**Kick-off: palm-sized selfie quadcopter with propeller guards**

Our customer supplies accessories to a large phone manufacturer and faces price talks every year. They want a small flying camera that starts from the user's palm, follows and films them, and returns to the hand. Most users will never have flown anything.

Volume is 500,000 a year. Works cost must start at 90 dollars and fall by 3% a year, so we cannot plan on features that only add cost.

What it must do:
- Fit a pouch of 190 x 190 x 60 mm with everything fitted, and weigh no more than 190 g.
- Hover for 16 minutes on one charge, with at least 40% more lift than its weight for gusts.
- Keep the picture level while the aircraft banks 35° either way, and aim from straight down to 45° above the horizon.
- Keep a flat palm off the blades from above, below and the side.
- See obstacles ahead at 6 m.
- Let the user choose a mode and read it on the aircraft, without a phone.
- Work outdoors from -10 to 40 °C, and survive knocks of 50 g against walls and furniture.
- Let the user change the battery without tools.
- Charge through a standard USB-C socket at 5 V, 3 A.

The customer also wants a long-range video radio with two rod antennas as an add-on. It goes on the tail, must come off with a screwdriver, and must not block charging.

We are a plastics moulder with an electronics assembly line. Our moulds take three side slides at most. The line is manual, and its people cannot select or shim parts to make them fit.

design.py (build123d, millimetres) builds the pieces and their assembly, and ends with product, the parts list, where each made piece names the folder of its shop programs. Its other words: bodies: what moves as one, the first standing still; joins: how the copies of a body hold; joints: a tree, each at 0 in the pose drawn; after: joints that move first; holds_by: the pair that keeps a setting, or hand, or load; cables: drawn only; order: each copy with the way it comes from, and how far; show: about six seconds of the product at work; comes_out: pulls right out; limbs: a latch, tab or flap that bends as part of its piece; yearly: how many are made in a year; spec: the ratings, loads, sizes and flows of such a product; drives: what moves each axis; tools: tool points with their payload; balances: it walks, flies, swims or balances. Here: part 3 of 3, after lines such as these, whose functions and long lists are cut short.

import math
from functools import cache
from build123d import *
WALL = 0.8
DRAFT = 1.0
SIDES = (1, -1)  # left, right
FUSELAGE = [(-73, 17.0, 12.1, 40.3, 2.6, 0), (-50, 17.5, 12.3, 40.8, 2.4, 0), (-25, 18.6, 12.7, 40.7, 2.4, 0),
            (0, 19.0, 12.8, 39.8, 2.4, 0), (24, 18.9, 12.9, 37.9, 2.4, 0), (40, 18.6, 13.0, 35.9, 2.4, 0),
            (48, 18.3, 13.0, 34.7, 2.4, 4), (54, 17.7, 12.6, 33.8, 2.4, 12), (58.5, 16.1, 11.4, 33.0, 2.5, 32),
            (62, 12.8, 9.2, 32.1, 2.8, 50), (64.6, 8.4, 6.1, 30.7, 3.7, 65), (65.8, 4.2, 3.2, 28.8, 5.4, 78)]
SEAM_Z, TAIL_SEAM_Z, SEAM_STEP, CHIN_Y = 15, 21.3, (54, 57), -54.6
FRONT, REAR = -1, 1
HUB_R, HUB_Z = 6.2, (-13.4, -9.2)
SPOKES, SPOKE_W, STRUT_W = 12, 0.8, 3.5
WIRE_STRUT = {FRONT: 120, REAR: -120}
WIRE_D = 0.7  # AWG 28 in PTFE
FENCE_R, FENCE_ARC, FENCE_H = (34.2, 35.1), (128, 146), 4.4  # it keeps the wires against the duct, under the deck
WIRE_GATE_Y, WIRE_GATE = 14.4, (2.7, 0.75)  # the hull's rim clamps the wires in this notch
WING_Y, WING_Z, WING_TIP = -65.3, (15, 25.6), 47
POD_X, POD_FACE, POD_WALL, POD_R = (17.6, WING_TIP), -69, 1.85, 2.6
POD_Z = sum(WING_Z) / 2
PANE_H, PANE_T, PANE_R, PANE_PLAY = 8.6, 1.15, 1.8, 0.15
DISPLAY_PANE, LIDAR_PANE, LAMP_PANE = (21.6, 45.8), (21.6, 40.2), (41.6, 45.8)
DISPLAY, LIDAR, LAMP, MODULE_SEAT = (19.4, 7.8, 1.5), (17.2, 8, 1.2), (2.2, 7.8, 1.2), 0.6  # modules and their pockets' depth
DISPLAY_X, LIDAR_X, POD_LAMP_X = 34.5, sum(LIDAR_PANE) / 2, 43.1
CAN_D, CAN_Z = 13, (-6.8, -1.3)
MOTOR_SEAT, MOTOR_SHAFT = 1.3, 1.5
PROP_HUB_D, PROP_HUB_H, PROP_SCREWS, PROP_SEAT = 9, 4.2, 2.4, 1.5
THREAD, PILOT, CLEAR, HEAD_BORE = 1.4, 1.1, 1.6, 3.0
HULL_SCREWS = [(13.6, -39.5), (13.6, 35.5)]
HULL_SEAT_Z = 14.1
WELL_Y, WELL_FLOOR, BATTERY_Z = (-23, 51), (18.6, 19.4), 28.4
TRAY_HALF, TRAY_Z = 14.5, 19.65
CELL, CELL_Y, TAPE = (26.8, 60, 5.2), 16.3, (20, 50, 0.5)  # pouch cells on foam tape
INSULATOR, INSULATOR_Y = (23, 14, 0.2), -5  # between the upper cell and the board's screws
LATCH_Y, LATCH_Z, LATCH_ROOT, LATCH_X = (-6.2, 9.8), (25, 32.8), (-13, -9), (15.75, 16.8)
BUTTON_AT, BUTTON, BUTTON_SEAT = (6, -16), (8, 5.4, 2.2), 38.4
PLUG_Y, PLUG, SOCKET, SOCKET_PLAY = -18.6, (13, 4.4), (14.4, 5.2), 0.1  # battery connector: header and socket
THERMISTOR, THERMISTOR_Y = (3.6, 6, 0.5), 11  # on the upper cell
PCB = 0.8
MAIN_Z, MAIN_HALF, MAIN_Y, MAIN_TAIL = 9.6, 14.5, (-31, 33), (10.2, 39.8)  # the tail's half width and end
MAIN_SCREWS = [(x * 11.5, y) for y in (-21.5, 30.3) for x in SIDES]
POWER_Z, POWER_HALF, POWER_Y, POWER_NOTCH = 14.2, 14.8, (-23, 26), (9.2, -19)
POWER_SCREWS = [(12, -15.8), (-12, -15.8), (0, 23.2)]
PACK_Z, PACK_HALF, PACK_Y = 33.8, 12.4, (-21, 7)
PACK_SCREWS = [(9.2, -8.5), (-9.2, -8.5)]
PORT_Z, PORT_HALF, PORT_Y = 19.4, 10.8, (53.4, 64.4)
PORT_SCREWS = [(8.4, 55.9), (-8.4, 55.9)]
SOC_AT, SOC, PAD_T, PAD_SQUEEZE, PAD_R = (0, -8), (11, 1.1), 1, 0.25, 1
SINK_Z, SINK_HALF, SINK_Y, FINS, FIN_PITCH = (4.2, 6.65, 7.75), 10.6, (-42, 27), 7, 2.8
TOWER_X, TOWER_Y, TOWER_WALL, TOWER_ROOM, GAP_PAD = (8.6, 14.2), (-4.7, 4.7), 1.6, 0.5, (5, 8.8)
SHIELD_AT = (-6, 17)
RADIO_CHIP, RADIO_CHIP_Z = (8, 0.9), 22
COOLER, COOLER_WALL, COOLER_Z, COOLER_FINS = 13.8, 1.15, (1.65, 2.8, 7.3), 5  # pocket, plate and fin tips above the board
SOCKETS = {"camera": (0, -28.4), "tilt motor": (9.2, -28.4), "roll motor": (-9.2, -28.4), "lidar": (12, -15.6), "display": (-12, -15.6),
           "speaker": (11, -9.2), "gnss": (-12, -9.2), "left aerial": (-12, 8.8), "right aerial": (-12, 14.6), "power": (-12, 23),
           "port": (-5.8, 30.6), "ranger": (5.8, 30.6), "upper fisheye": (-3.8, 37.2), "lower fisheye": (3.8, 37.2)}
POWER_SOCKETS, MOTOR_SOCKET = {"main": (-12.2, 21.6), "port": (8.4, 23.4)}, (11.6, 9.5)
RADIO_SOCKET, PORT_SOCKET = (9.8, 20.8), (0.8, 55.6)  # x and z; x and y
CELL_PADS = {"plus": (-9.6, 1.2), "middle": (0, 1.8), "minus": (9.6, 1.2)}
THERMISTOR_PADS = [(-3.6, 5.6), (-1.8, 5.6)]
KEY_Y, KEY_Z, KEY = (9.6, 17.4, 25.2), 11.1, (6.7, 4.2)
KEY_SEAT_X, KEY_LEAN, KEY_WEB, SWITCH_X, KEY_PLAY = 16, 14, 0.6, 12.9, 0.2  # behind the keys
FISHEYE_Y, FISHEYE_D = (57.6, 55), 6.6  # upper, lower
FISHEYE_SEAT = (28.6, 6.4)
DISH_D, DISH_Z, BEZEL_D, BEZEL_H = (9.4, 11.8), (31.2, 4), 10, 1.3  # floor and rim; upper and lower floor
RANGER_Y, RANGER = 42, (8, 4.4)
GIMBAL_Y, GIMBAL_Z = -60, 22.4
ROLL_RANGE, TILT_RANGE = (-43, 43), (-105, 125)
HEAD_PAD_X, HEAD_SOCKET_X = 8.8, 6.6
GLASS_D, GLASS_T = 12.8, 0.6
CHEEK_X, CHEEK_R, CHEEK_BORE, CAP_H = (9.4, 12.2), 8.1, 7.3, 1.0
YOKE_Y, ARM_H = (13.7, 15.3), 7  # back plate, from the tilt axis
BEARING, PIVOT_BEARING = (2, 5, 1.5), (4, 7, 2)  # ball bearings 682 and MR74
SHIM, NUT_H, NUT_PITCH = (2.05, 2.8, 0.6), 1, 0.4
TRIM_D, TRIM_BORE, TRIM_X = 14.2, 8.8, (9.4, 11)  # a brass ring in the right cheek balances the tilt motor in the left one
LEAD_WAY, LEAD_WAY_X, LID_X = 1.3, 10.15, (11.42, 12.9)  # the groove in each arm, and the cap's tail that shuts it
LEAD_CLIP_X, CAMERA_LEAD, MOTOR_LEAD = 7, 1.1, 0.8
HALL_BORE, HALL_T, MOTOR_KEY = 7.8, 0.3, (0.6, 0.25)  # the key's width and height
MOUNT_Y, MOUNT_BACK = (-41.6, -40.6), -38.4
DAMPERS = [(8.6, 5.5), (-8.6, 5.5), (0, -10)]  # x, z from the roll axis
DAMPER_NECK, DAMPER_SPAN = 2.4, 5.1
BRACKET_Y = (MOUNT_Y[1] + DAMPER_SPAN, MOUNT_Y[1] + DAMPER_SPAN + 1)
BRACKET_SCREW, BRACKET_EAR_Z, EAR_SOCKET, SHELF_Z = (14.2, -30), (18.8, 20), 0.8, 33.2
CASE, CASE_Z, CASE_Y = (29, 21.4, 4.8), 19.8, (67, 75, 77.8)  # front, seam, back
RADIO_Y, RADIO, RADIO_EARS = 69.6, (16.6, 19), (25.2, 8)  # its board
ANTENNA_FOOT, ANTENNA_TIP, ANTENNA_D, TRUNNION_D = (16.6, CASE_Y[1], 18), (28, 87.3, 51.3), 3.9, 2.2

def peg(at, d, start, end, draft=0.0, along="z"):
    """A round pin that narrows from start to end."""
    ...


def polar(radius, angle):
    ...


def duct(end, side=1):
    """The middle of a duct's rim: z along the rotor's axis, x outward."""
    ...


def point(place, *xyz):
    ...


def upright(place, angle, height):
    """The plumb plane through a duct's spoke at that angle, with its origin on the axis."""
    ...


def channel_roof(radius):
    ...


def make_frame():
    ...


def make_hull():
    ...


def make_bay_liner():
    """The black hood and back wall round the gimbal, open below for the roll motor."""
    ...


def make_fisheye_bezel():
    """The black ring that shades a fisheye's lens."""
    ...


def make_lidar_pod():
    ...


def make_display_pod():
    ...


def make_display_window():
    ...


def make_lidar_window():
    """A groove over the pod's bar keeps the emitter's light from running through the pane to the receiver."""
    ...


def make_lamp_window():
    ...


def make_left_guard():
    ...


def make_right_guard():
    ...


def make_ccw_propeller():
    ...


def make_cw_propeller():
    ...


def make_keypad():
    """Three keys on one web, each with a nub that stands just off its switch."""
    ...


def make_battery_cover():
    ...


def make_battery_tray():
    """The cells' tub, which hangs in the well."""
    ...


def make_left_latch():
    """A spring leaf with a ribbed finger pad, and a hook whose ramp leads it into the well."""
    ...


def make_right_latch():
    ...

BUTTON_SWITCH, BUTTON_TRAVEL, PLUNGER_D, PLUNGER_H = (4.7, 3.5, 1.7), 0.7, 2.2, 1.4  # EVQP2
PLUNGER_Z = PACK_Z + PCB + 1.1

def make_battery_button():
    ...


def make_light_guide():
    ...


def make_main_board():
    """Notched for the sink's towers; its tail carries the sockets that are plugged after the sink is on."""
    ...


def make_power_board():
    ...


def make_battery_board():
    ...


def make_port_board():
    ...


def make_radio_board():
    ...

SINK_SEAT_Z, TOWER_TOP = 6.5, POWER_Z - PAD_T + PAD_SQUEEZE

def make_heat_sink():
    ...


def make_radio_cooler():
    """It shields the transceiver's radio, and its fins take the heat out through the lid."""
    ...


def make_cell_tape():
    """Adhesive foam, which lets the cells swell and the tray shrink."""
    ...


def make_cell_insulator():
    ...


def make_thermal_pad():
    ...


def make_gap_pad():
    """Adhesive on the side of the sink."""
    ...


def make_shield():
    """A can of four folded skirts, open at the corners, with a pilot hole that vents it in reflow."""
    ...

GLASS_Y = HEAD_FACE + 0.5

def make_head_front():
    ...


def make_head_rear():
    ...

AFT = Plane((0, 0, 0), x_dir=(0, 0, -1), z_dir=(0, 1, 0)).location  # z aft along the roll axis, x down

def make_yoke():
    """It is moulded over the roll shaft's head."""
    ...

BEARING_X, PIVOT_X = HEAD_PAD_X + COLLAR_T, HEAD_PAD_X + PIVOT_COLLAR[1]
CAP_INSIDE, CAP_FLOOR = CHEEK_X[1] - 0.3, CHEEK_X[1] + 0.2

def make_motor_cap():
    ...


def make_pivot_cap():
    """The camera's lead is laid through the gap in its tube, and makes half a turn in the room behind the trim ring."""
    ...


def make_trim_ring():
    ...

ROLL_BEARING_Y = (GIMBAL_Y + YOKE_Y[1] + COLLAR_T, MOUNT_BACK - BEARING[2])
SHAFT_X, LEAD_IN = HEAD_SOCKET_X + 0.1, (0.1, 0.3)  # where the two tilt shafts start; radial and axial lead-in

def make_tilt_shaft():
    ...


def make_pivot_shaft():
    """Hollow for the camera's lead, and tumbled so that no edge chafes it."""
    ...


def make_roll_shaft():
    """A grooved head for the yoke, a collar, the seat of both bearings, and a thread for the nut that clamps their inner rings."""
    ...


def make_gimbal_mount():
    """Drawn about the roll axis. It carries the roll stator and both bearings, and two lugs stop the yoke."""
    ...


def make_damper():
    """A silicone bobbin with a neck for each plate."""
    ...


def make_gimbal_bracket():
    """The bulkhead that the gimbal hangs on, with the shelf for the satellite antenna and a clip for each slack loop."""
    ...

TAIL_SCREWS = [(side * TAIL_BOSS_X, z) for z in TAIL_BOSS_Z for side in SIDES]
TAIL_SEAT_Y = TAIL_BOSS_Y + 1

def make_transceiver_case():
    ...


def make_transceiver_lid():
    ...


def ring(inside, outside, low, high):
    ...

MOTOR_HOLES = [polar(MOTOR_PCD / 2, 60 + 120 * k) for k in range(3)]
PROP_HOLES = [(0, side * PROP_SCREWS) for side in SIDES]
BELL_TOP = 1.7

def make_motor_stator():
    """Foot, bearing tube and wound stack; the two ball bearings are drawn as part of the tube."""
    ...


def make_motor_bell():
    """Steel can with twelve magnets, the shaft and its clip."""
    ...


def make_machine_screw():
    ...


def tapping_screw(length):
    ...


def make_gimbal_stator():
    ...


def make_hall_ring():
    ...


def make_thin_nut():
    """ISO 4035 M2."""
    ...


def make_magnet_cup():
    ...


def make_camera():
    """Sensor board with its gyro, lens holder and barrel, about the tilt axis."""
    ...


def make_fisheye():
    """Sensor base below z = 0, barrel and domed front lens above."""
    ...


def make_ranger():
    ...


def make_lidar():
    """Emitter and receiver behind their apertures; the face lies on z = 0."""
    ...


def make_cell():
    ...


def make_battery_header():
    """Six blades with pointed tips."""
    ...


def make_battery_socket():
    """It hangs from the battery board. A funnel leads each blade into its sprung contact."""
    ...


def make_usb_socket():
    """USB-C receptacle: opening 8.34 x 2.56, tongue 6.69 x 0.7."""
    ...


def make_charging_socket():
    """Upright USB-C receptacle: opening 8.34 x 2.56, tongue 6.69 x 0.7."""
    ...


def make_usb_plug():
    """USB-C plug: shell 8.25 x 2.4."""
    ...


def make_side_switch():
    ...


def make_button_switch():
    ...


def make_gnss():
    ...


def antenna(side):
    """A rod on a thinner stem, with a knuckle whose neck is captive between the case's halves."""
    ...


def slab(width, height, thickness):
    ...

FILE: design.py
# ---------------------------------------------------------------- places

ROTORS = {"front left": (FRONT, 1), "front right": (FRONT, -1), "rear left": (REAR, 1), "rear right": (REAR, -1)}
GIMBAL = Pos(0, GIMBAL_Y, GIMBAL_Z)

LEFTWARD, RIGHTWARD = Plane.YZ.location, Plane((0, 0, 0), x_dir=(0, -1, 0), z_dir=(-1, 0, 0)).location
FORWARD, REARWARD, DOWNWARD = Plane.XZ.location, Rot(-90, 0, 0), Rot(180, 0, 0)
ROLL_AXIS = Pos(0, 0, GIMBAL_Z) * AFT
PANE_Y, MODULE_Y = POD_FACE + PANE_T, POD_FACE + POD_WALL
TRAY_FLOOR = TRAY_Z + WALL
CELL_Z, CELL_END = TRAY_FLOOR + TAPE[2], CELL_Y - CELL[1] / 2
TAB_Z = [CELL_Z + (k + 0.5) * CELL[2] for k in range(2)]
RADIO_BACK = Pos(0, RADIO_Y + PCB, RADIO_CHIP_Z) * REARWARD
MAIN_TOP, POWER_TOP = MAIN_Z + PCB, POWER_Z + PCB
CELL_TOP = CELL_Z + 2 * CELL[2]
GNSS_Y, SPEAKER_Z = BRACKET_Y[0] + 1, 28.5
AERIAL = (24, -61, WING_Z[1] - WALL - 0.08)  # on a wing pocket's ceiling

if __name__ == "__main__":
    screw, long_screw, machine_screw = tapping_screw(4), tapping_screw(7), make_machine_screw()
    motor_stator, motor_bell, cw, ccw = make_motor_stator(), make_motor_bell(), make_cw_propeller(), make_ccw_propeller()
    inner_ring, outer_ring = ring(BEARING[0], 2.8, 0, BEARING[2]), ring(3.1, BEARING[1], 0, BEARING[2])
    gimbal_stator, magnet_cup, hall = make_gimbal_stator(), make_magnet_cup(), make_hall_ring()
    damper, fisheye, bezel = make_damper(), make_fisheye(), make_fisheye_bezel()
    cell, pad, gap_pad, side_switch = make_cell(), make_thermal_pad(), make_gap_pad(), make_side_switch()
    screwed_boards = ((POWER_SCREWS, POWER_Z), (PORT_SCREWS, PORT_Z), (PACK_SCREWS, PACK_Z))
    ducts = [duct(*rotor) for rotor in ROTORS.values()]
    bearings = [GIMBAL * LEFTWARD * Pos(0, 0, BEARING_X)] + [ROLL_AXIS * Pos(0, 0, y) for y in ROLL_BEARING_Y]
    pivot = GIMBAL * RIGHTWARD * Pos(0, 0, PIVOT_X)
    here = Location((0, 0, 0))
    assembly = Compound(children=[
        here * make_frame(),  # Frame-1
        here * make_hull(),  # Hull-1
        here * make_bay_liner(),  # Bay liner-1
        here * make_left_guard(),  # Left guard-1
        here * make_right_guard(),  # Right guard-1
        here * make_lidar_pod(),  # LiDAR pod-1
        here * make_display_pod(),  # Display pod-1
        Pos(LIDAR_X, PANE_Y, POD_Z) * FORWARD * make_lidar_window(),  # LiDAR window-1
        Pos(sum(LAMP_PANE) / 2, PANE_Y, POD_Z) * FORWARD * make_lamp_window(),  # Lamp window-1
        Pos(-sum(DISPLAY_PANE) / 2, PANE_Y, POD_Z) * FORWARD * make_display_window(),  # Display window-1
        Pos(LIDAR_X, MODULE_Y, POD_Z) * FORWARD * make_lidar(),  # LiDAR-1
        Pos(POD_LAMP_X, MODULE_Y + LAMP[2], POD_Z) * FORWARD * slab(*LAMP),  # Status lamp-1
        Pos(-DISPLAY_X, MODULE_Y + DISPLAY[2], POD_Z) * FORWARD * slab(*DISPLAY),  # Display-1
        *[Pos(side * AERIAL[0], *AERIAL[1:]) * Rot(180 - DRAFT, 0, 0) * slab(8, 4.4, 0.2) for side in SIDES],  # Wi-Fi antenna
        *[place * motor_stator for place in ducts],  # Motor stator
        *[place * motor_bell for place in ducts],  # Motor bell
        *[ducts[k] * Pos(0, 0, CAN_Z[1]) * cw for k in (0, 3)],  # CW propeller
        *[ducts[k] * Pos(0, 0, CAN_Z[1]) * ccw for k in (1, 2)],  # CCW propeller
        *[place * Pos(*at, HUB_Z[1] - MOTOR_SEAT) * DOWNWARD * machine_screw for place in ducts for at in MOTOR_HOLES],  # Motor screw
        *[place * Pos(*at, CAN_Z[1] + PROP_SEAT) * machine_screw for place in ducts for at in PROP_HOLES],  # Propeller screw
        GIMBAL * make_head_rear(),  # Camera rear shell-1
        GIMBAL * make_head_front(),  # Camera front shell-1
        GIMBAL * make_camera(),  # Camera module-1
        GIMBAL * peg((0, 0), GLASS_D, GLASS_Y, GLASS_Y + GLASS_T, along="y"),  # Cover glass-1
        GIMBAL * make_yoke(),  # Gimbal yoke-1
        GIMBAL * LEFTWARD * make_motor_cap(),  # Motor cap-1
        GIMBAL * RIGHTWARD * make_pivot_cap(),  # Pivot cap-1
        GIMBAL * RIGHTWARD * Pos(0, 0, TRIM_X[0]) * make_trim_ring(),  # Trim ring-1
        GIMBAL * LEFTWARD * Pos(0, 0, SHAFT_X) * make_tilt_shaft(),  # Tilt shaft-1
        GIMBAL * RIGHTWARD * Pos(0, 0, SHAFT_X) * make_pivot_shaft(),  # Pivot shaft-1
        GIMBAL * AFT * Pos(0, 0, YOKE_Y[0]) * make_roll_shaft(),  # Roll shaft-1
        GIMBAL * LEFTWARD * Pos(0, 0, HEAD_PAD_X) * magnet_cup,  # Gimbal rotor-1
        GIMBAL * AFT * Pos(0, 0, YOKE_Y[1]) * Rot(0, 0, 180) * magnet_cup,  # Gimbal rotor-2
        *[bearings[k] * Pos(0, 0, -0.1) * gimbal_stator for k in (0, 1)],  # Gimbal stator
        GIMBAL * LEFTWARD * Pos(0, 0, CAP_INSIDE - HALL_T) * hall,  # Hall encoder-1
        ROLL_AXIS * Pos(0, 0, MOUNT_Y[0] - HALL_T) * hall,  # Hall encoder-2
        *[place * inner_ring for place in bearings],  # Bearing inner ring
        *[place * outer_ring for place in bearings],  # Bearing outer ring
        pivot * ring(PIVOT_BEARING[0], 4.8, 0, PIVOT_BEARING[2]),  # Pivot bearing inner ring-1
        pivot * ring(5.1, PIVOT_BEARING[1], 0, PIVOT_BEARING[2]),  # Pivot bearing outer ring-1
        ROLL_AXIS * ring(*SHIM[:2], ROLL_BEARING_Y[0] + BEARING[2], ROLL_BEARING_Y[1]),  # Bearing sleeve-1
        ROLL_AXIS * Pos(0, 0, MOUNT_BACK) * ring(*SHIM[:2], 0, SHIM[2]),  # Bearing spacer-1
        ROLL_AXIS * Pos(0, 0, MOUNT_BACK + SHIM[2]) * make_thin_nut(),  # Roll nut-1
        Pos(0, 0, GIMBAL_Z) * make_gimbal_mount(),  # Gimbal mount-1
        *[Pos(x, MOUNT_Y[1] + DAMPER_SPAN / 2, GIMBAL_Z + z) * FORWARD * damper for x, z in DAMPERS],  # Gimbal damper
        here * make_gimbal_bracket(),  # Gimbal bracket-1
        Pos(0, GNSS_Y, SHELF_Z + 0.03) * make_gnss(),  # GNSS receiver-1
        Pos(0, BRACKET_Y[1], SPEAKER_Z) * REARWARD * slab(11, 7, 2.5),  # Speaker-1
        Pos(0, 0, POWER_Z) * make_power_board(),  # Power board-1
        Pos(0, PLUG_Y, POWER_TOP) * make_battery_header(),  # Battery header-1
        Pos(0, 0, MAIN_Z) * make_main_board(),  # Main board-1
        Pos(*SOC_AT, MAIN_Z - SOC[1]) * slab(SOC[0], SOC[0], SOC[1]),  # Vision processor-1
        *[Pos(SWITCH_X, y, MAIN_TOP) * side_switch for y in KEY_Y],  # Key switch
        Pos(*SHIELD_AT, MAIN_TOP) * make_shield(),  # Shield can-1
        Pos(*SOC_AT, SINK_Z[2]) * pad,  # Thermal pad-1
        RADIO_BACK * Pos(0, 0, COOLER_Z[0] - PAD_T) * pad,  # Thermal pad-2
        *[Pos(side * sum(TOWER_X) / 2, 0, TOWER_TOP) * gap_pad for side in SIDES],  # Thermal gap pad
        here * make_heat_sink(),  # Heat sink-1
        Pos(0, 0, PORT_Z) * make_port_board(),  # Port board-1
        here * make_usb_socket(),  # USB-C socket-1
        Pos(0, FISHEYE_Y[0], FISHEYE_SEAT[0]) * fisheye,  # Fisheye camera-1
        Pos(0, FISHEYE_Y[1], FISHEYE_SEAT[1]) * DOWNWARD * fisheye,  # Fisheye camera-2
        Pos(0, FISHEYE_Y[0], DISH_Z[0]) * bezel,  # Fisheye bezel-1
        Pos(0, FISHEYE_Y[1], DISH_Z[1]) * DOWNWARD * bezel,  # Fisheye bezel-2
        Pos(0, RANGER_Y, FUSELAGE[5][4] + WALL) * make_ranger(),  # Infrared ranger-1
        here * make_keypad(),  # Keypad-1
        here * make_battery_cover(),  # Battery cover-1
        here * make_battery_tray(),  # Battery tray-1
        here * make_left_latch(),  # Left battery latch-1
        here * make_right_latch(),  # Right battery latch-1
        here * make_battery_button(),  # Battery button-1
        here * make_light_guide(),  # Light guide-1
        Pos(0, 0, PACK_Z) * make_battery_board(),  # Battery board-1
        Pos(*BUTTON_AT, PACK_Z + PCB) * make_button_switch(),  # Button switch-1
        Pos(*BUTTON_AT, PLUNGER_Z) * peg((0, 0), PLUNGER_D, 0, PLUNGER_H),  # Button plunger-1
        Pos(0, CELL_Y, TRAY_FLOOR) * make_cell_tape(),  # Cell tape-1
        *[Pos(0, CELL_Y, CELL_Z + k * CELL[2]) * cell for k in range(2)],  # Battery cell
        Pos(0, INSULATOR_Y, CELL_TOP) * make_cell_insulator(),  # Cell insulator-1
        Pos(sum(x for x, _ in THERMISTOR_PADS) / 2, THERMISTOR_Y, CELL_TOP) * slab(*THERMISTOR),  # Cell thermistor-1
        Pos(0, PLUG_Y, TRAY_FLOOR) * make_battery_socket(),  # Battery socket-1
        here * make_transceiver_case(),  # Transceiver case-1
        here * make_transceiver_lid(),  # Transceiver lid-1
        Pos(0, RADIO_Y + PCB, CASE_Z) * FORWARD * make_radio_board(),  # Transceiver board-1
        RADIO_BACK * slab(RADIO_CHIP[0], *RADIO_CHIP),  # Video link radio-1
        RADIO_BACK * make_radio_cooler(),  # Transceiver cooler-1
        here * make_charging_socket(),  # Charging socket-1
        here * make_usb_plug(),  # USB-C plug-1
        here * antenna(1),  # Left antenna-1
        here * antenna(-1),  # Right antenna-1
        *[Pos(side * x, y, HULL_SEAT_Z) * DOWNWARD * screw for x, y in HULL_SCREWS for side in SIDES],  # Hull screw
        *[Pos(side * BRACKET_SCREW[0], BRACKET_SCREW[1], BRACKET_EAR_Z[0]) * DOWNWARD * screw for side in SIDES],  # Bracket screw
        *[Pos(*at, z) * DOWNWARD * screw for holes, z in screwed_boards for at in holes],  # Board screw
        *[Pos(*at, SINK_SEAT_Z) * DOWNWARD * long_screw for at in MAIN_SCREWS],  # Sink screw
        *[Pos(x, TAIL_SEAT_Y, z) * REARWARD * screw for x, z in TAIL_SCREWS],  # Transceiver screw
    ])


# ---------------------------------------------------------------- wiring

def cable(d, finish, *stations):
    """A lead through (body, point) stations, or plain points on the frame; it passes each in the direction of its neighbours."""
    stations = [station if isinstance(station[0], str) else ("frame", station) for station in (tuple(s) for s in stations)]
    points = [Vector(*at) for _, at in stations]
    legs = [(b - a).normalized() for a, b in zip(points, points[1:])]
    ways = [(a + b).normalized() for a, b in zip([legs[0], *legs], [*legs, legs[-1]])]
    return {"d": d, "finish": finish, "through": [[body, xyz(at), xyz(way)] for (body, _), at, way in zip(stations, points, ways)]}


def xyz(vector):
    return [round(v, 3) for v in vector]


def on(body, *points):
    return [(body, at) for at in points]


def socket(name, dx=0.0, dy=0.0, drop=0.8):
    return SOCKETS[name][0] + dx, SOCKETS[name][1] + dy, MAIN_Z - drop


def sided(side, points):
    return [(side * x, y, z) for x, y, z in points]


def motor_wire(end, side, k):
    """One phase: along the channel under a strut, behind the fence, through the gate and round the power board to its plug."""
    strut, lane = upright(duct(end), WIRE_STRUT[end], HUB_Z[1]).location, k * (WIRE_D + 0.02)
    beside, enter = STRUT_W / 2 + 0.5, 8.6 + 0.9 * k
    way = [(5.4, lane - 8.1, beside), (enter - 0.8, lane - 8.7, beside), (enter, -10.9, beside), (enter + 0.3, channel_roof(enter) - 0.45, 1.9),
           (enter + 1.1, channel_roof(enter) - 0.35, lane + 0.5)]
    way += [(r, channel_roof(r) - 0.38, lane) for r in (enter + 2.2, 15, 21, 27.5)] + [(29.3, -8.7, lane), (30.55, -7.05, lane), (31.45, -5.45, lane)]
    way = [point(strut, *at) for at in way]
    way += [point(duct(end), *polar(33.1, -end * angle), z - end * lane)
            for angle, z in ((FENCE_ARC[0] - 3, -3.6), (FENCE_ARC[0] + 2, -2.9), (FENCE_ARC[0] + 10, -2.9), (FENCE_ARC[1] - 2, -3.3))]
    gate, plug = end * WIRE_GATE_Y - lane, end * MOTOR_SOCKET[1] - 2 * lane
    way += [(20.6, gate, 17), (19.2, gate, SEAM_Z + 0.4), (17.2, gate, SEAM_Z + 0.38), (15.6, gate - end * 0.8, SEAM_Z),
            (15.2, (gate + plug) / 2, POWER_Z - 0.4), (14.7, plug + end * 0.5, POWER_Z - 0.8), (MOTOR_SOCKET[0] + 2, plug, POWER_Z - 0.8)]
    return cable(WIRE_D, "black rubber", *sided(side, way))


def out_of_wing(side, start, k):
    """From a module in a wing, through the wing's pocket and passage, down the hull's side and past its tower and the bracket."""
    y, z = -47.9 + 0.8 * k, 21.9 + 0.4 * k
    return sided(side, [*start, (20.8, -52, z + 0.6), (19.8, y - 0.5, z), (18, y, z - 0.1), (16.4, y, z - 1.4), (15.95, y, 18), (15.7, y + 0.2, 14),
                        (13.4, y + 1.8, 11.6), (10.4 - 0.3 * k, -42.5, 10.6 + 0.6 * k), (10, -37, 10.4 + 0.7 * k)])


def along_flank(side, out=0.0):
    """Under the main board's edge, outside the sink's screw."""
    return sided(side, [(12.4, -32.6, 9.2), (14.3 + out, -27, 8.6 + out), (14.4 + out, -20, 8.6 + out)])


def round_edge(side, name, k=0.0, mouth=0.8):
    """From behind the bracket, between the boards and round the main board's edge to a socket's mouth; k tells two wires apart."""
    y = SOCKETS[name][1] + k
    way = [(7.6 - k / 2, -26.5, 15), (8 - k / 2, -22, 12.6), (8.6 - k / 2, -15 + k / 2, 12.2), (12, y - 1, 11.8),
           (MAIN_HALF + 0.7, y, MAIN_TOP + 0.3), (MAIN_HALF + 0.5, y, MAIN_Z - 0.8)]
    return sided(side, way) + [socket(name, side * mouth, 0.6 * k)]


def gimbal_points(side, *points):
    return [(side * x, GIMBAL_Y + y, GIMBAL_Z + z) for x, y, z in points]


def off_the_yoke(side):
    """Down the groove in an arm, then a slack loop for the roll axis that ends in the bracket's clip."""
    x, radius = LEAD_WAY_X + LEAD_WAY / 2, ARM_H / 2 + 0.3
    groove = [(x, CHEEK_BORE + polar(radius, a)[0], polar(radius, a)[1] - radius) for a in (68, 40, 0)]
    loop = [(13.1, -49.3, 13.1), (12.5, -48.9, 9.6), (10.2, -47.5, 7.5), (6.6, -44.7, 7.6), (5.4, -40.7, 8.9), (LEAD_CLIP_X, BRACKET_Y[0], 9),
            (LEAD_CLIP_X, BRACKET_Y[1] + 0.2, 9), (LEAD_CLIP_X, BRACKET_Y[1] + 1.2, 9)]
    return on("roll", *gimbal_points(side, *groove)) + sided(side, loop)


def cell_lead(pad, z, finish):
    """From a cell's tab along the upper cell's edge, and back in a loop that lets the cover lie beside the tray while it is soldered."""
    way = [(10.5, CELL_END, z), (11, CELL_END - 1.4, z + 1.2), (12.6, CELL_END - 1.4, 31.4), (13.1, CELL_END + 1.1, 32.2), (13.1, -2.4, 32.2),
           (13.1, 17, 32.2), (9, 21.4, 32.6), (4.8, 17, 32.6), (6.4, 8, 32.4), (9, 3, 32.4)]
    return cable(1.4, finish, *on("battery", *sided(math.copysign(1, CELL_PADS[pad][0]), way), (*CELL_PADS[pad], PACK_Z)))


def radio_point(x, z, height=0.3):
    return x, RADIO_Y + PCB + height, z


# Supply rails and what hangs on them
#   VBAT   7.16 V from two cells, 5.9 A in hover and 14 A at peak: 20 A fuse, shunt and protection switches, socket and header
#          rotor motors 1 to 4: a DRV8311 bridge (5 A), a three-way plug and three wires each; 2 A in hover, held to 3.6 A;
#          no brake or encoder
#   PACK_ON  the battery's button raises this line, and it alone starts the 5 V step-down; so the aircraft is off while it charges
#   VBUS   5 V 3 A from the tail's socket, or through the transceiver from its own, by the port board's flex to the charger;
#          in flight a current-limited 0.5 A switch feeds the transceiver by the same way, once the port has found it plugged in
#   +5V    3 A, step-down on the power board: the flex to the main board
#          roll and tilt motors: an STSPIN233 bridge each on the main board, 0.4 A; their leads bring back the Hall encoders,
#          which are zeroed against the stops at each start
#   +3V3   2 A, step-down on the main board: flight controller, gyro, barometer, radio, 64 GB of flash and keys; camera, fisheyes,
#          ranger, LiDAR, display, GNSS receiver and speaker each by a lead of its own; the status lamp by way of the LiDAR's
#   +0V9   3 A, step-down on the main board: vision processor
# Flat leads are drawn by their thickness. The camera's is a bundle of 10 micro-coaxial and 6 plain wires of 0.2; it twists over its
# free length in the head and the pivot shaft. Each gimbal motor's is a bundle of 7.
# The leads of the hull's two sensors are long enough to be plugged in with the hull lying beside the frame.
# There is no stop button and no fan: the controller cuts the bridges, and the battery's button stops the 5 V rail.
# The rotors' wash draws air through the chin and the flanks, over the sink and both boards, and out at the vents under the ducts.
FLEX, COAX = "#b8741a plastic", "black rubber"
AERIAL_FOOT = [(AERIAL[0] - 1, AERIAL[1] + 1, AERIAL[2] - 0.25), (21.8, -56, 23.4)]
PAST_TOWER = [(-15.3, -12, 9.2), (-15.2, 3, 9)]
cables = [
    *[motor_wire(*rotor, k) for rotor in ROTORS.values() for k in (-1, 0, 1)],
    cable(0.25, FLEX, *out_of_wing(1, [(25, MODULE_Y + 4.4, 21), (24, -60, 21.6)], 0), *along_flank(1), socket("lidar", 0.8)),
    cable(0.25, FLEX, *out_of_wing(-1, [(26, MODULE_Y + DISPLAY[2], 21), (24, -62, 21.4)], 0), *along_flank(-1), socket("display", -0.8)),
    cable(0.25, FLEX, (POD_LAMP_X - 0.6, MODULE_Y + LAMP[2], 22.6), (40.6, -65.6, 22.8), (38, -65, 22.8), (35.6, -65, 22.6),
          (35, MODULE_Y + 2.2, 22.4)),
    cable(0.5, COAX, *out_of_wing(1, AERIAL_FOOT, 1), (9.4, -33.8, 10.6), (6, -33.2, 10), (-6, -33.2, 10), (-13, -32.6, 10.4),
          (-15.3, -28, 10.4), (-15.6, -20, 9.9), *[(x, y, z + 0.6) for x, y, z in PAST_TOWER], (-15, 7, 9), socket("left aerial", -1, drop=1)),
    cable(0.5, COAX, *out_of_wing(-1, AERIAL_FOOT, 1), *along_flank(-1, 0.55), *PAST_TOWER, (-15, 11, 8.8), socket("right aerial", -1, drop=1)),
    cable(CAMERA_LEAD, COAX,
          *on("tilt", *gimbal_points(1, (4.6, 3, -4.6), (3.6, 1.2, -5.2), (0, 0.4, -5.9), (-4.2, 0.4, -4.3), (-5.7, 0.3, -1.6), (-6.7, 0.4, -0.6))),
          *on("roll", *gimbal_points(-1, (9.4, 0.6, 0), (11, -0.3, 0), (11.75, -2.1, 0), (11.75, -3.8, 0.6),
                                     *[(11.75, *polar(5.35, a)) for a in (150, 120, 90, 60, 30)], (11.7, 6.7, 0.4), (11.2, 7.6, 0))),
          *off_the_yoke(-1), (-5, -31.4, 8.8), socket("camera", -3, -0.8)),
    cable(MOTOR_LEAD, COAX, *on("roll", *gimbal_points(1, (11.9, 6.4, 0), (11.9, 6.9, 0), (11.4, 7.6, 0))), *off_the_yoke(1),
          socket("tilt motor", -0.6, -0.8)),
    cable(MOTOR_LEAD, COAX, (0, MOUNT_Y[0] - 0.1, GIMBAL_Z + 5.4), (0, -39.6, GIMBAL_Z + 5.4), (-3.2, -37.4, 25.6), (-4, -35, 22.6), (-4, -33, 19),
          (-6, -32, 13), (-9.2, -31.8, 10), (-9.4, -31, 8.9), socket("roll motor", 0, -0.8)),
    cable(0.3, FLEX, (-7.5, GNSS_Y + 6, SHELF_Z + 0.6), (-9.4, GNSS_Y + 6.4, SHELF_Z - 1), (-8, -27, 24), *round_edge(-1, "gnss")),
    *[cable(0.4, finish, (3 - 2 * k, BRACKET_Y[1] + 2.5, SPEAKER_Z - 2.5), (6 - k, BRACKET_Y[1] + 5, 23), *round_edge(1, "speaker", k, 1.8))
      for k, finish in ((1, "red rubber"), (-1, "black rubber"))],
    cable(0.3, FLEX, socket("power", -0.8), socket("power", -3.1), (-16, 22.3, 11), (-15, POWER_SOCKETS["main"][1], POWER_Z - 1),
          (POWER_SOCKETS["main"][0] - 0.8, POWER_SOCKETS["main"][1], POWER_Z - 0.8)),
    cable(0.25, FLEX, (-4, FISHEYE_Y[0] - 3, FISHEYE_SEAT[0] - 1.4), (-5, 52.8, 25), (-5, 52.7, 18.2), (-4.6, 47, 14.4),
          socket("upper fisheye", 0, 4.2, -0.8), socket("upper fisheye", 0, 2.8), socket("upper fisheye", 0, 0.8)),
    cable(0.25, FLEX, (2, FISHEYE_Y[1] - 4, FISHEYE_SEAT[1] + 1.4), (2.6, 48.6, 8.8), (3.4, 51, 11), (4.2, 58, 12), (4.8, 59, 15),
          (5.4, 52, 16.4), (5.6, 45, 16.4), (5, 44.6, 12), socket("lower fisheye", 0.4, 5), socket("lower fisheye", 0, 0.8)),
    cable(0.25, FLEX, (4, RANGER_Y, FUSELAGE[5][4] + WALL + 1.6), (6.6, 44, 6.6), (8.6, 49, 8), (9.2, 51.6, 12), (9.2, 47.6, 14.4), (8.8, 43.4, 11.4),
          (8.6, 40.4, 8.7), (8.2, 35, 8.6), socket("ranger", 0.6, 0.8)),
    cable(0.3, FLEX, (PORT_SOCKET[0] + 0.8, PORT_SOCKET[1], PORT_Z - 0.8), (1.6, 53, 17.8), (2.4, 46, 15), (6, 34, 13),
          (POWER_SOCKETS["port"][0] - 0.4, POWER_SOCKETS["port"][1] + 4, POWER_Z - 1), (*POWER_SOCKETS["port"], POWER_Z - 0.8)),
    cable(0.3, FLEX, (PORT_SOCKET[0] - 0.8, PORT_SOCKET[1], PORT_Z - 0.8), (-0.6, 53, 17.8), (-5, 46, 15.6), (-8.6, 41.2, 10.8), (-8.6, 40, 8.7),
          (-8.2, 35, 8.6), socket("port", -0.6, 0.8)),
    cell_lead("plus", TAB_Z[1], "red rubber"),
    cell_lead("minus", TAB_Z[0], "black rubber"),
    cable(0.2, "nickel", *on("battery", (0, CELL_END, TAB_Z[0]), (0, CELL_END - 0.6, sum(TAB_Z) / 2),
                             (0, CELL_END, TAB_Z[1]))),  # series strap
    cable(0.4, "white rubber", *on("battery", (0, CELL_END, TAB_Z[1]), (0.4, CELL_END - 0.9, 29.4), (1.4, CELL_END - 0.7, 31.6),
                                   (2.4, CELL_END + 1, 32.1), (3, 0, 32.1), (3.2, 19, 32.2), (1.6, 21, 32.4), (0.2, 19, 32.4), (0, 4, 32.4),
                                   (*CELL_PADS["middle"], PACK_Z))),
    *[cable(0.3, "white rubber", *on("battery", (x, THERMISTOR_Y + THERMISTOR[1] / 2, CELL_TOP + 0.25), (x, 26, CELL_TOP + 0.3),
                                     (x, 28, CELL_TOP + 0.4), (x, 29.4, 32.8), (x, 28, 33.6), (x, 26, 33.6), (x, 9, 33), (x, y + 0.6, 33),
                                     (x, y, PACK_Z))) for x, y in THERMISTOR_PADS],
    *[cable(0.6, COAX, radio_point(side * RADIO_SOCKET[0], RADIO_SOCKET[1]), radio_point(side * RADIO_SOCKET[0], RADIO_SOCKET[1] - 1, 2.4),
            (side * 10.6, CASE_Y[1] - 0.4, 18.4), (side * 12.6, *ANTENNA_FOOT[1:]))
      for side in SIDES],
]


# ---------------------------------------------------------------- product

def copies(name, *numbers):
    return [f"{name}-{n}" for n in numbers]


def made(folder, material, finish):
    return {"folder": folder, "material": material, "finish": finish}


def bought(name, material, finish, grams, **more):
    return {"bought": name, "material": material, "finish": finish, "grams": grams, **more}


def tapped(holes, start, end):
    return [{"male": False, "d": THREAD, "pitch": 0.3, "from": [*at, start], "to": [*at, end]} for at in holes]


def put(names, way=None, travel=25, **more):
    step = {"put": [names] if isinstance(names, str) else names, **more}
    return {**step, "from": xyz(way), "travel": travel} if way else step


def axis(rotor, way=1):
    return duct(*rotor).z_axis.direction * way


def tapping(length):
    return {"bought": f"TAPPING 1.4x{length}", "finish": "blackened steel"}


GREY, DARK, BLACK = "#8b8d90 plastic", "#46484b plastic", "#1c1d1f plastic"
MOTOR = "brushless outrunner motor 1103, 9 slots, 12 poles, 6000 KV, 7.2 V 25 W"
GIMBAL_MOTOR = "frameless brushless gimbal motor 1102, 9 slots, 12 poles, 5 V 1 W"
MACHINE_SCREW = bought("wafer head screw M1.4x3, thread lock patch", "steel", "blackened steel", 0.05,
                       threads=[{"male": True, "d": THREAD, "pitch": 0.3, "from": [0, 0, 0], "to": [0, 0, -3]}])
UP, DOWN, LEFT, RIGHT, AHEAD, BEHIND = (0, 0, 1), (0, 0, -1), (1, 0, 0), (-1, 0, 0), (0, -1, 0), (0, 1, 0)
PROPELLERS = ["CW propeller-1", "CCW propeller-1", "CCW propeller-2", "CW propeller-2"]
SPIN = {name + " rotor": end * side for name, (end, side) in ROTORS.items()}  # 1 anticlockwise, seen from above
LATCH_PRESS = 3.8


def fly(turns, seconds, **gimbal):
    return {"move": {**{joint: way * 360 * turns for joint, way in SPIN.items()}, **gimbal}, "seconds": seconds, "steady": True}


product = {
    "name": "Palm-launched camera quadcopter with propeller guards",
    "yearly": 500000,
    "pieces": {
        "Frame": made("frame", "PA6", GREY),
        "Hull": made("hull", "PA6", GREY),
        "Bay liner": made("bay_liner", "PA6", BLACK),
        "Fisheye bezel": made("fisheye_bezel", "PA6", BLACK),
        "Left guard": made("left_guard", "PA6", GREY),
        "Right guard": made("right_guard", "PA6", GREY),
        "LiDAR pod": made("lidar_pod", "PA6", GREY),
        "Display pod": made("display_pod", "PA6", GREY),
        "LiDAR window": made("lidar_window", "PC", "#0b0b0d plastic"),
        "Lamp window": made("lamp_window", "PC", "#0b0b0d plastic"),
        "Display window": made("display_window", "PC", "#0b0b0d plastic"),
        "CW propeller": made("cw_propeller", "PA6-GF30", "#303134 plastic"),
        "CCW propeller": made("ccw_propeller", "PA6-GF30", "#303134 plastic"),
        "Camera rear shell": made("head_rear", "PA6", BLACK),
        "Camera front shell": made("head_front", "PA6", BLACK),
        "Gimbal yoke": made("yoke", "PA6-GF30", BLACK),
        "Motor cap": made("motor_cap", "PA6", BLACK),
        "Pivot cap": made("pivot_cap", "PA6", BLACK),

        "Tilt shaft": made("tilt_shaft", "stainless steel 303", "stainless steel"),
        "Pivot shaft": made("pivot_shaft", "stainless steel 303", "stainless steel"),
        "Roll shaft": made("roll_shaft", "stainless steel 303", "stainless steel"),
        "Trim ring": made("trim_ring", "brass C260", "brass"),
        "Gimbal mount": made("gimbal_mount", "PA6-GF30", BLACK),
        "Gimbal damper": made("damper", "silicone", "black rubber"),
        "Gimbal bracket": made("gimbal_bracket", "PA6-GF30", BLACK),
        "Power board": made("power_board", "FR4", "#15171a plastic"),
        "Main board": made("main_board", "FR4", "#15171a plastic"),
        "Port board": made("port_board", "FR4", "#15171a plastic"),
        "Battery board": made("battery_board", "FR4", "#1d5c35 plastic"),
        "Transceiver board": made("radio_board", "FR4", "#15171a plastic"),
        "Shield can": made("shield", "nickel silver", "nickel"),
        "Thermal pad": made("thermal_pad", "silicone", "#58a6d8 plastic"),
        "Thermal gap pad": made("gap_pad", "silicone", "#58a6d8 plastic"),
        "Heat sink": made("heat_sink", "aluminium A380", "aluminium"),
        "Transceiver cooler": made("radio_cooler", "aluminium A380", "aluminium"),
        "Cell tape": made("cell_tape", "foam", "black rubber"),
        "Cell insulator": made("cell_insulator", "PET", "#c98a1b plastic"),
        "Keypad": made("keypad", "silicone", GREY),
        "Battery cover": made("battery_cover", "PA6 V0", GREY),
        "Battery tray": made("battery_tray", "PA6 V0", GREY),
        "Left battery latch": made("left_latch", "PA6-GF30 V0", DARK),
        "Right battery latch": made("right_latch", "PA6-GF30 V0", DARK),
        "Battery button": made("battery_button", "PA6 V0", GREY),
        "Light guide": made("light_guide", "PC", DARK),
        "Transceiver case": made("transceiver_case", "PA6", GREY),
        "Transceiver lid": made("transceiver_lid", "PA6", GREY),
        "Motor stator": bought(MOTOR, "steel", "steel", 2.3, threads=tapped(MOTOR_HOLES, HUB_Z[1], CAN_Z[0] - 0.2)),
        "Motor bell": bought(MOTOR, "steel", "blackened steel", 1.9, threads=tapped(PROP_HOLES, CAN_Z[1], CAN_Z[1] - BELL_TOP)),
        "Gimbal stator": bought(GIMBAL_MOTOR, "steel", "copper", 0.6),
        "Gimbal rotor": bought(GIMBAL_MOTOR, "steel", "blackened steel", 0.9),
        "Hall encoder": bought("angle encoder, two linear Hall sensors on a flex ring, 3.3 V", "FR4", FLEX, 0.05),
        "Bearing inner ring": bought("ball bearing 682, 2x5x1.5", "steel", "steel", 0.04),
        "Bearing outer ring": bought("ball bearing 682, 2x5x1.5", "steel", "steel", 0.1),
        "Pivot bearing inner ring": bought("ball bearing MR74, 4x7x2", "steel", "steel", 0.08),
        "Pivot bearing outer ring": bought("ball bearing MR74, 4x7x2", "steel", "steel", 0.15),
        "Bearing sleeve": bought("bearing spacer 2 x 2.8 x 2.5", "stainless steel", "stainless steel", 0.06),
        "Bearing spacer": bought("bearing spacer 2 x 2.8 x 0.6", "stainless steel", "stainless steel", 0.015),
        "Roll nut": bought("thin nut ISO 4035 M2, thread lock patch", "stainless steel", "stainless steel", 0.08,
                           threads=[{"male": False, "d": BEARING[0], "pitch": NUT_PITCH, "from": [0, 0, 0], "to": [0, 0, NUT_H]}]),
        "Camera module": bought("camera module, 1/2 inch 12 MP, f/2.2, 120 degrees, with gyro, 3.3 V 0.6 W", "glass", "#22302c plastic",
                                3.2),
        "Cover glass": bought("coated glass disc 12.8 x 0.6", "glass", "clear", 0.2),
        "Fisheye camera": bought("fisheye camera module, 200 degrees, 3.3 V 0.2 W", "glass", "#0b0b0d plastic", 0.6),
        "Infrared ranger": bought("infrared time-of-flight ranger module, 8 m, 3.3 V 0.1 W", "PC", "#0b0b0d plastic", 0.3),
        "LiDAR": bought("solid-state LiDAR module, 60 x 60 degrees, 8 m, 3.3 V 0.4 W", "PC", BLACK, 0.9),
        "Status lamp": bought("RGB LED module 3.3 V 20 mA", "FR4", "white plastic", 0.06),
        "Display": bought("OLED display module 19.4 x 7.8, 3.3 V 0.1 W", "glass", BLACK, 0.6),
        "Wi-Fi antenna": bought("adhesive flex antenna 2.4 and 5 GHz", "FR4", BLACK, 0.03),
        "GNSS receiver": bought("GNSS receiver module with ceramic patch antenna 13 x 13, 3.3 V 0.1 W", "ceramic", "#d9b99b plastic", 2.6),
        "Speaker": bought("micro speaker 11 x 7, 8 ohm 0.5 W", "steel", "steel", 0.6),
        "Vision processor": bought("vision processor with stacked memory, BGA 11 x 11, 0.9 V 2.5 W", "epoxy", BLACK, 0.4),
        "Video link radio": bought("video link radio chip, QFN 8 x 8, 3.3 V 1 W", "epoxy", BLACK, 0.15),
        "Key switch": bought("side-push tactile switch EVQP7A", "steel", "steel", 0.04),
        "Button switch": bought("tactile switch EVQP2, 0.7 mm travel", "steel", "steel", 0.06),
        "Button plunger": bought("tactile switch EVQP2, 0.7 mm travel", "PA6", BLACK, 0.002),
        "Battery header": bought("blade header, 6 ways, 10 A a blade", "brass", BLACK, 0.6),
        "Battery socket": bought("blade socket for a board, 6 ways, 10 A a blade", "brass", BLACK, 1.2),
        "Cell thermistor": bought("film thermistor, NTC 10k", "PET", FLEX, 0.02),
        "Battery cell": bought("lithium-ion pouch cell 3.58 V 1.606 Ah", "aluminium", "aluminium", 18),
        "USB-C socket": bought("USB-C receptacle, 16 pins", "stainless steel", "stainless steel", 0.5),
        "Charging socket": bought("USB-C receptacle, upright, 7.46 high", "stainless steel", "stainless steel", 0.5),
        "USB-C plug": bought("USB-C plug, vertical", "stainless steel", "stainless steel", 0.6),
        "Left antenna": bought("rod antenna 2.4 and 5 GHz, left", "TPE", "#2b2c2e plastic", 0.7),
        "Right antenna": bought("rod antenna 2.4 and 5 GHz, right", "TPE", "#2b2c2e plastic", 0.7),
        "Motor screw": MACHINE_SCREW,
        "Propeller screw": MACHINE_SCREW,
        "Hull screw": tapping(4),
        "Bracket screw": tapping(4),
        "Board screw": tapping(4),
        "Transceiver screw": tapping(4),
        "Sink screw": tapping(7),
    },
    "bodies": {
        "frame": ["Frame-1"],
        **{name: [f"Motor bell-{k + 1}", PROPELLERS[k], *copies("Propeller screw", 2 * k + 1, 2 * k + 2)] for k, name in enumerate(ROTORS)},
        "roll": ["Gimbal yoke-1", "Motor cap-1", "Pivot cap-1", "Trim ring-1", "Roll shaft-1", "Bearing sleeve-1", "Bearing spacer-1",
                 "Roll nut-1", "Gimbal rotor-2", "Gimbal stator-1", "Hall encoder-1", "Bearing outer ring-1", "Pivot bearing outer ring-1",
                 *copies("Bearing inner ring", 2, 3)],
        "tilt": ["Camera rear shell-1", "Camera front shell-1", "Camera module-1", "Cover glass-1", "Gimbal rotor-1", "Tilt shaft-1",
                 "Pivot shaft-1", "Bearing inner ring-1", "Pivot bearing inner ring-1"],
        "battery": ["Battery tray-1", "Battery cover-1", "Left battery latch-1", "Right battery latch-1", "Cell tape-1", "Light guide-1",
                    "Battery board-1", "Cell insulator-1", "Button switch-1", "Battery socket-1", *copies("Battery cell", 1, 2),
                    "Cell thermistor-1", *copies("Board screw", 6, 7)],
        "button": ["Battery button-1", "Button plunger-1"],
    },
    "joins": [
        *[[guard, "Frame-1", "snap"] for guard in ("Left guard-1", "Right guard-1")],
        *[[piece, seat, "glue"] for seat, pieces in {
            "Frame-1": ["Bay liner-1", "LiDAR pod-1", "Display pod-1", "Fisheye camera-1", "Fisheye bezel-1",
                        *copies("Wi-Fi antenna", 1, 2)],
            "LiDAR pod-1": ["LiDAR window-1", "Lamp window-1", "LiDAR-1", "Status lamp-1"],
            "Display pod-1": ["Display window-1", "Display-1"],
            "Hull-1": ["Fisheye camera-2", "Fisheye bezel-2", "Infrared ranger-1"],
            "Camera rear shell-1": ["Camera module-1", "Camera front shell-1", "Gimbal rotor-1"],
            "Camera front shell-1": ["Cover glass-1"],
            "Gimbal yoke-1": ["Motor cap-1", "Pivot cap-1", "Gimbal rotor-2"],
            "Motor cap-1": ["Gimbal stator-1", "Hall encoder-1"],
            "Pivot cap-1": ["Trim ring-1"],
            "Gimbal mount-1": ["Gimbal stator-2", "Hall encoder-2", "Bearing outer ring-3"],
            "Gimbal bracket-1": ["GNSS receiver-1", "Speaker-1"],
            "Heat sink-1": copies("Thermal gap pad", 1, 2),
            "Battery tray-1": ["Cell tape-1"],
            "Battery cell-1": ["Cell tape-1", "Battery cell-2"],
            "Battery cell-2": ["Cell insulator-1", "Cell thermistor-1"],
            "Transceiver board-1": ["Transceiver cooler-1"],
            "Battery cover-1": ["Light guide-1"],
            "Transceiver case-1": ["Transceiver board-1", "Transceiver lid-1"],
        }.items() for piece in pieces],
        ["Gimbal yoke-1", "Roll shaft-1", "overmould"],
        *[[piece, seat, "press"] for seat, pieces in {
            "Camera rear shell-1": ["Tilt shaft-1", "Pivot shaft-1"],
            "Motor cap-1": ["Bearing outer ring-1"],
            "Pivot cap-1": ["Pivot bearing outer ring-1"],
            "Gimbal mount-1": ["Bearing outer ring-2"],
        }.items() for piece in pieces],
        *[[piece, board, "solder"] for board, pieces in {
            "Power board-1": ["Battery header-1"],
            "Main board-1": ["Vision processor-1", "Shield can-1", *copies("Key switch", 1, 2, 3)],
            "Port board-1": ["USB-C socket-1"],
            "Battery board-1": ["Button switch-1", "Battery socket-1"],
            "Transceiver board-1": ["USB-C plug-1", "Charging socket-1", "Video link radio-1"],
        }.items() for piece in pieces],
        # ultrasonic welds; the ridges that melt away are left out
        *[[piece, "Battery tray-1", "weld"] for piece in ("Battery cover-1", "Left battery latch-1", "Right battery latch-1")],
        *[[damper, plate, "snap"] for damper in copies("Gimbal damper", 1, 2, 3) for plate in ("Gimbal mount-1", "Gimbal bracket-1")],
    ],
    "joints": [
        *[{"name": name + " rotor", "type": "hinge", "on": "frame", "moves": name, "at": xyz(point(duct(*rotor), 0, 0, -5)),
           "axis": [round(v, 6) for v in axis(rotor)]} for name, rotor in ROTORS.items()],
        {"name": "gimbal roll", "type": "hinge", "on": "frame", "moves": "roll", "at": [0, MOUNT_Y[0], GIMBAL_Z], "axis": [0, 1, 0],
         "range": list(ROLL_RANGE)},
        {"name": "gimbal tilt", "type": "hinge", "on": "roll", "moves": "tilt", "at": [0, GIMBAL_Y, GIMBAL_Z], "axis": [1, 0, 0],
         "range": list(TILT_RANGE)},
        {"name": "battery lift", "type": "slide", "on": "frame", "moves": "battery", "at": [0, CELL_Y, BATTERY_Z], "axis": [0, 0, 1],
         "range": [0, 24], "comes_out": True,
         "after": {"left latch": LATCH_PRESS, "right latch": LATCH_PRESS},
         "holds_by": "hand"},  # latched when home, lifted by hand once freed
        {"name": "battery button", "type": "slide", "on": "battery", "moves": "button", "at": [*BUTTON_AT, BUTTON_SEAT], "axis": [0, 0, -1],
         "range": [0, BUTTON_TRAVEL],
         "holds_by": ["Button switch-1", "Button plunger-1"]},
    ],
    "limbs": [{"name": f"{name.lower()} latch", "of": f"{name} battery latch-1",
               "box": [[min(side * 15, side * 19), LATCH_ROOT[1] + 0.5, TRAY_Z],
                       [max(side * 15, side * 19), LATCH_Y[1] + 1, LATCH_Z[1] + 1]],
               "at": [side * sum(LATCH_X) / 2, LATCH_ROOT[1] + 0.5, LATCH_Z[0]], "axis": [0, 0, side], "range": [0, LATCH_PRESS]}
               for name, side in (("Left", 1), ("Right", -1))],
    # Each rotor hovers at about 23,500 rpm and 3 mN m. Its speed is the most that it reaches with its propeller on.
    # The gimbal's motors give 10 mN m/A, so at 600 degrees/s they induce only 0.1 V of their 5; the user pans at 100 degrees/s.
    "drives": [
        *[{"joint": name + " rotor", "by": [f"Motor stator-{k + 1}", f"Motor bell-{k + 1}"], "rated": 0.003, "peak": 0.0055,
           "speed": 180000} for k, name in enumerate(ROTORS)],
        {"joint": "gimbal roll", "by": ["Gimbal stator-2", "Gimbal rotor-2"], "rated": 0.0015, "peak": 0.004, "speed": 600},
        {"joint": "gimbal tilt", "by": ["Gimbal stator-1", "Gimbal rotor-1"], "rated": 0.0015, "peak": 0.004, "speed": 600},
    ],
    "tools": [{"on": "Cover glass-1", "at": [0, GIMBAL_Y + GLASS_Y, GIMBAL_Z], "payload_kg": 0}],
    "balances": True,
    "cables": cables,
    "order": [
        put("Frame-1"),
        *[step for k, rotor in enumerate(ROTORS.values()) for step in (put([f"Motor stator-{k + 1}", f"Motor bell-{k + 1}"], axis(rotor)),
                                                                      put(copies("Motor screw", 3 * k + 1, 3 * k + 2, 3 * k + 3),
                                                                              axis(rotor, -1), 12))],
        put(["Bay liner-1", *copies("Wi-Fi antenna", 1, 2)], AHEAD, 30),
        {"group": "left pod", "steps": [put("LiDAR pod-1"), put(["LiDAR window-1", "Lamp window-1"], AHEAD, 8),
                                        put(["LiDAR-1", "Status lamp-1"], BEHIND, 10)]},
        put("@left pod", AHEAD, 15),
        {"group": "right pod", "steps": [put("Display pod-1"), put("Display window-1", AHEAD, 8), put("Display-1", BEHIND, 10)]},
        put("@right pod", AHEAD, 15),
        {"group": "motor cap", "steps": [put("Motor cap-1"), put("Hall encoder-1", RIGHT, 8), put("Gimbal stator-1", RIGHT, 8),
                                         put(["Bearing inner ring-1", "Bearing outer ring-1"], RIGHT, 8)]},
        {"group": "pivot cap", "steps": [put("Pivot cap-1"), put(["Pivot bearing inner ring-1", "Pivot bearing outer ring-1"], LEFT, 8),
                                         put("Trim ring-1", LEFT, 8)]},
        {"group": "mount", "steps": [put("Gimbal mount-1"), put("Hall encoder-2", AHEAD, 8), put("Gimbal stator-2", AHEAD, 8),
                                     put(["Bearing inner ring-2", "Bearing outer ring-2"], AHEAD, 8), put("Bearing sleeve-1", BEHIND, 8),
                                     put(["Bearing inner ring-3", "Bearing outer ring-3"], BEHIND, 8),
                                     put(copies("Gimbal damper", 1, 2, 3), BEHIND, 12)]},
        # the camera's lead is threaded with the pivot cap, and plugged into the camera before the head is shut
        {"group": "gimbal", "steps": [put("Roll shaft-1"), put("Gimbal yoke-1", AHEAD, 10), put("Camera rear shell-1", AHEAD),
                                      put("Gimbal rotor-1", LEFT, 10), put("Tilt shaft-1", LEFT, 10), put("Pivot shaft-1", RIGHT, 10),
                                      put("@motor cap", LEFT, 10), put("@pivot cap", RIGHT, 10), put("Camera module-1", AHEAD),
                                      put("Camera front shell-1", AHEAD, 15), put("Cover glass-1", AHEAD, 8), put("Gimbal rotor-2", BEHIND, 12),
                                      put("@mount", BEHIND, 15), put("Bearing spacer-1", BEHIND, 8), put("Roll nut-1", BEHIND, 8),
                                      put("Gimbal bracket-1", BEHIND, 15), put("GNSS receiver-1", UP, 10), put("Speaker-1", BEHIND, 12)]},
        put("@gimbal", DOWN, 35),
        put(copies("Bracket screw", 1, 2), DOWN),
        put("Fisheye camera-1", DOWN, 30),
        put("Fisheye bezel-1", UP, 10),
        {"group": "port", "steps": [put("Port board-1"), put("USB-C socket-1", UP, 8)]},
        put("@port", path=[[0, -1.3, 0], [0, 0, -20]]),
        put(copies("Board screw", 4, 5), DOWN),
        {"group": "power", "steps": [put("Power board-1"), put("Battery header-1", UP, 8)]},
        put("@power", DOWN),
        put(copies("Board screw", 1, 2, 3), DOWN),
        {"group": "main", "steps": [put("Main board-1"), put("Vision processor-1", DOWN, 8),
                                    put(["Shield can-1", *copies("Key switch", 1, 2, 3)], UP, 8)]},
        put("@main", DOWN),
        {"group": "sink", "steps": [put("Heat sink-1"), put(["Thermal pad-1", *copies("Thermal gap pad", 1, 2)], UP, 8)]},
        put("@sink", DOWN),
        put(copies("Sink screw", 1, 2, 3, 4), DOWN),
        {"group": "hull", "steps": [put("Hull-1"), put("Keypad-1", path=[[-6, 0, 0], [0, 0, 20]]),
                                    put(["Fisheye camera-2", "Infrared ranger-1"], UP), put("Fisheye bezel-2", DOWN, 10)]},
        put("@hull", DOWN),
        put(copies("Hull screw", 1, 2, 3, 4), DOWN),
        *[step for k, rotor in enumerate(ROTORS.values())
          for step in (put(PROPELLERS[k], axis(rotor)), put(copies("Propeller screw", 2 * k + 1, 2 * k + 2), axis(rotor), 12))],
        put(["Left guard-1", "Right guard-1"], UP),
        {"group": "gauge", "steps": [put("Battery board-1"), put(["Button switch-1", "Button plunger-1"], UP, 8),
                                     put("Battery socket-1", DOWN, 8)]},
        {"group": "pack top", "steps": [put("Battery cover-1"), put(["Battery button-1", "Light guide-1"], DOWN, 15),
                                        put("@gauge", DOWN, 15), put(copies("Board screw", 6, 7), DOWN, 15)]},
        {"group": "pack", "steps": [put("Battery tray-1"), put("Left battery latch-1", LEFT, 10), put("Right battery latch-1", RIGHT, 10),
                                    put("Cell tape-1", UP), put("Battery cell-1", UP), put("Battery cell-2", UP),
                                    put(["Cell insulator-1", "Cell thermistor-1"], UP), put("@pack top", UP)]},
        put("@pack", UP),
        {"group": "cooler", "steps": [put("Transceiver cooler-1"), put("Thermal pad-2", AHEAD, 8)]},
        {"group": "radio", "steps": [put("Transceiver board-1"), put("USB-C plug-1", AHEAD, 8),
                                     put(["Video link radio-1", "Charging socket-1"], BEHIND, 10), put("@cooler", BEHIND, 10)]},
        {"group": "transceiver", "steps": [put("Transceiver case-1"), put("@radio", BEHIND),
                                           put(["Left antenna-1", "Right antenna-1"], BEHIND, 10), put("Transceiver lid-1", BEHIND, 25)]},
        put("@transceiver", BEHIND, 15),
        put(copies("Transceiver screw", 1, 2, 3, 4), BEHIND),
    ],
    "show": [fly(2, 1.0), fly(5, 1.0, **{"gimbal tilt": 90}), fly(9, 1.4, **{"gimbal tilt": -70}),
             fly(12, 1.0, **{"gimbal tilt": 10, "gimbal roll": 35}),
             fly(15, 1.0, **{"gimbal roll": -35}), fly(17, 0.8, **{"gimbal tilt": 0, "gimbal roll": 0})],
    "spec": {"size": [171, 167, 54], "grams": 160, "volts": 7.16, "watts": 42, "run_hours": 0.27, "celsius": [-10, 40], "use": "outdoor"},
}
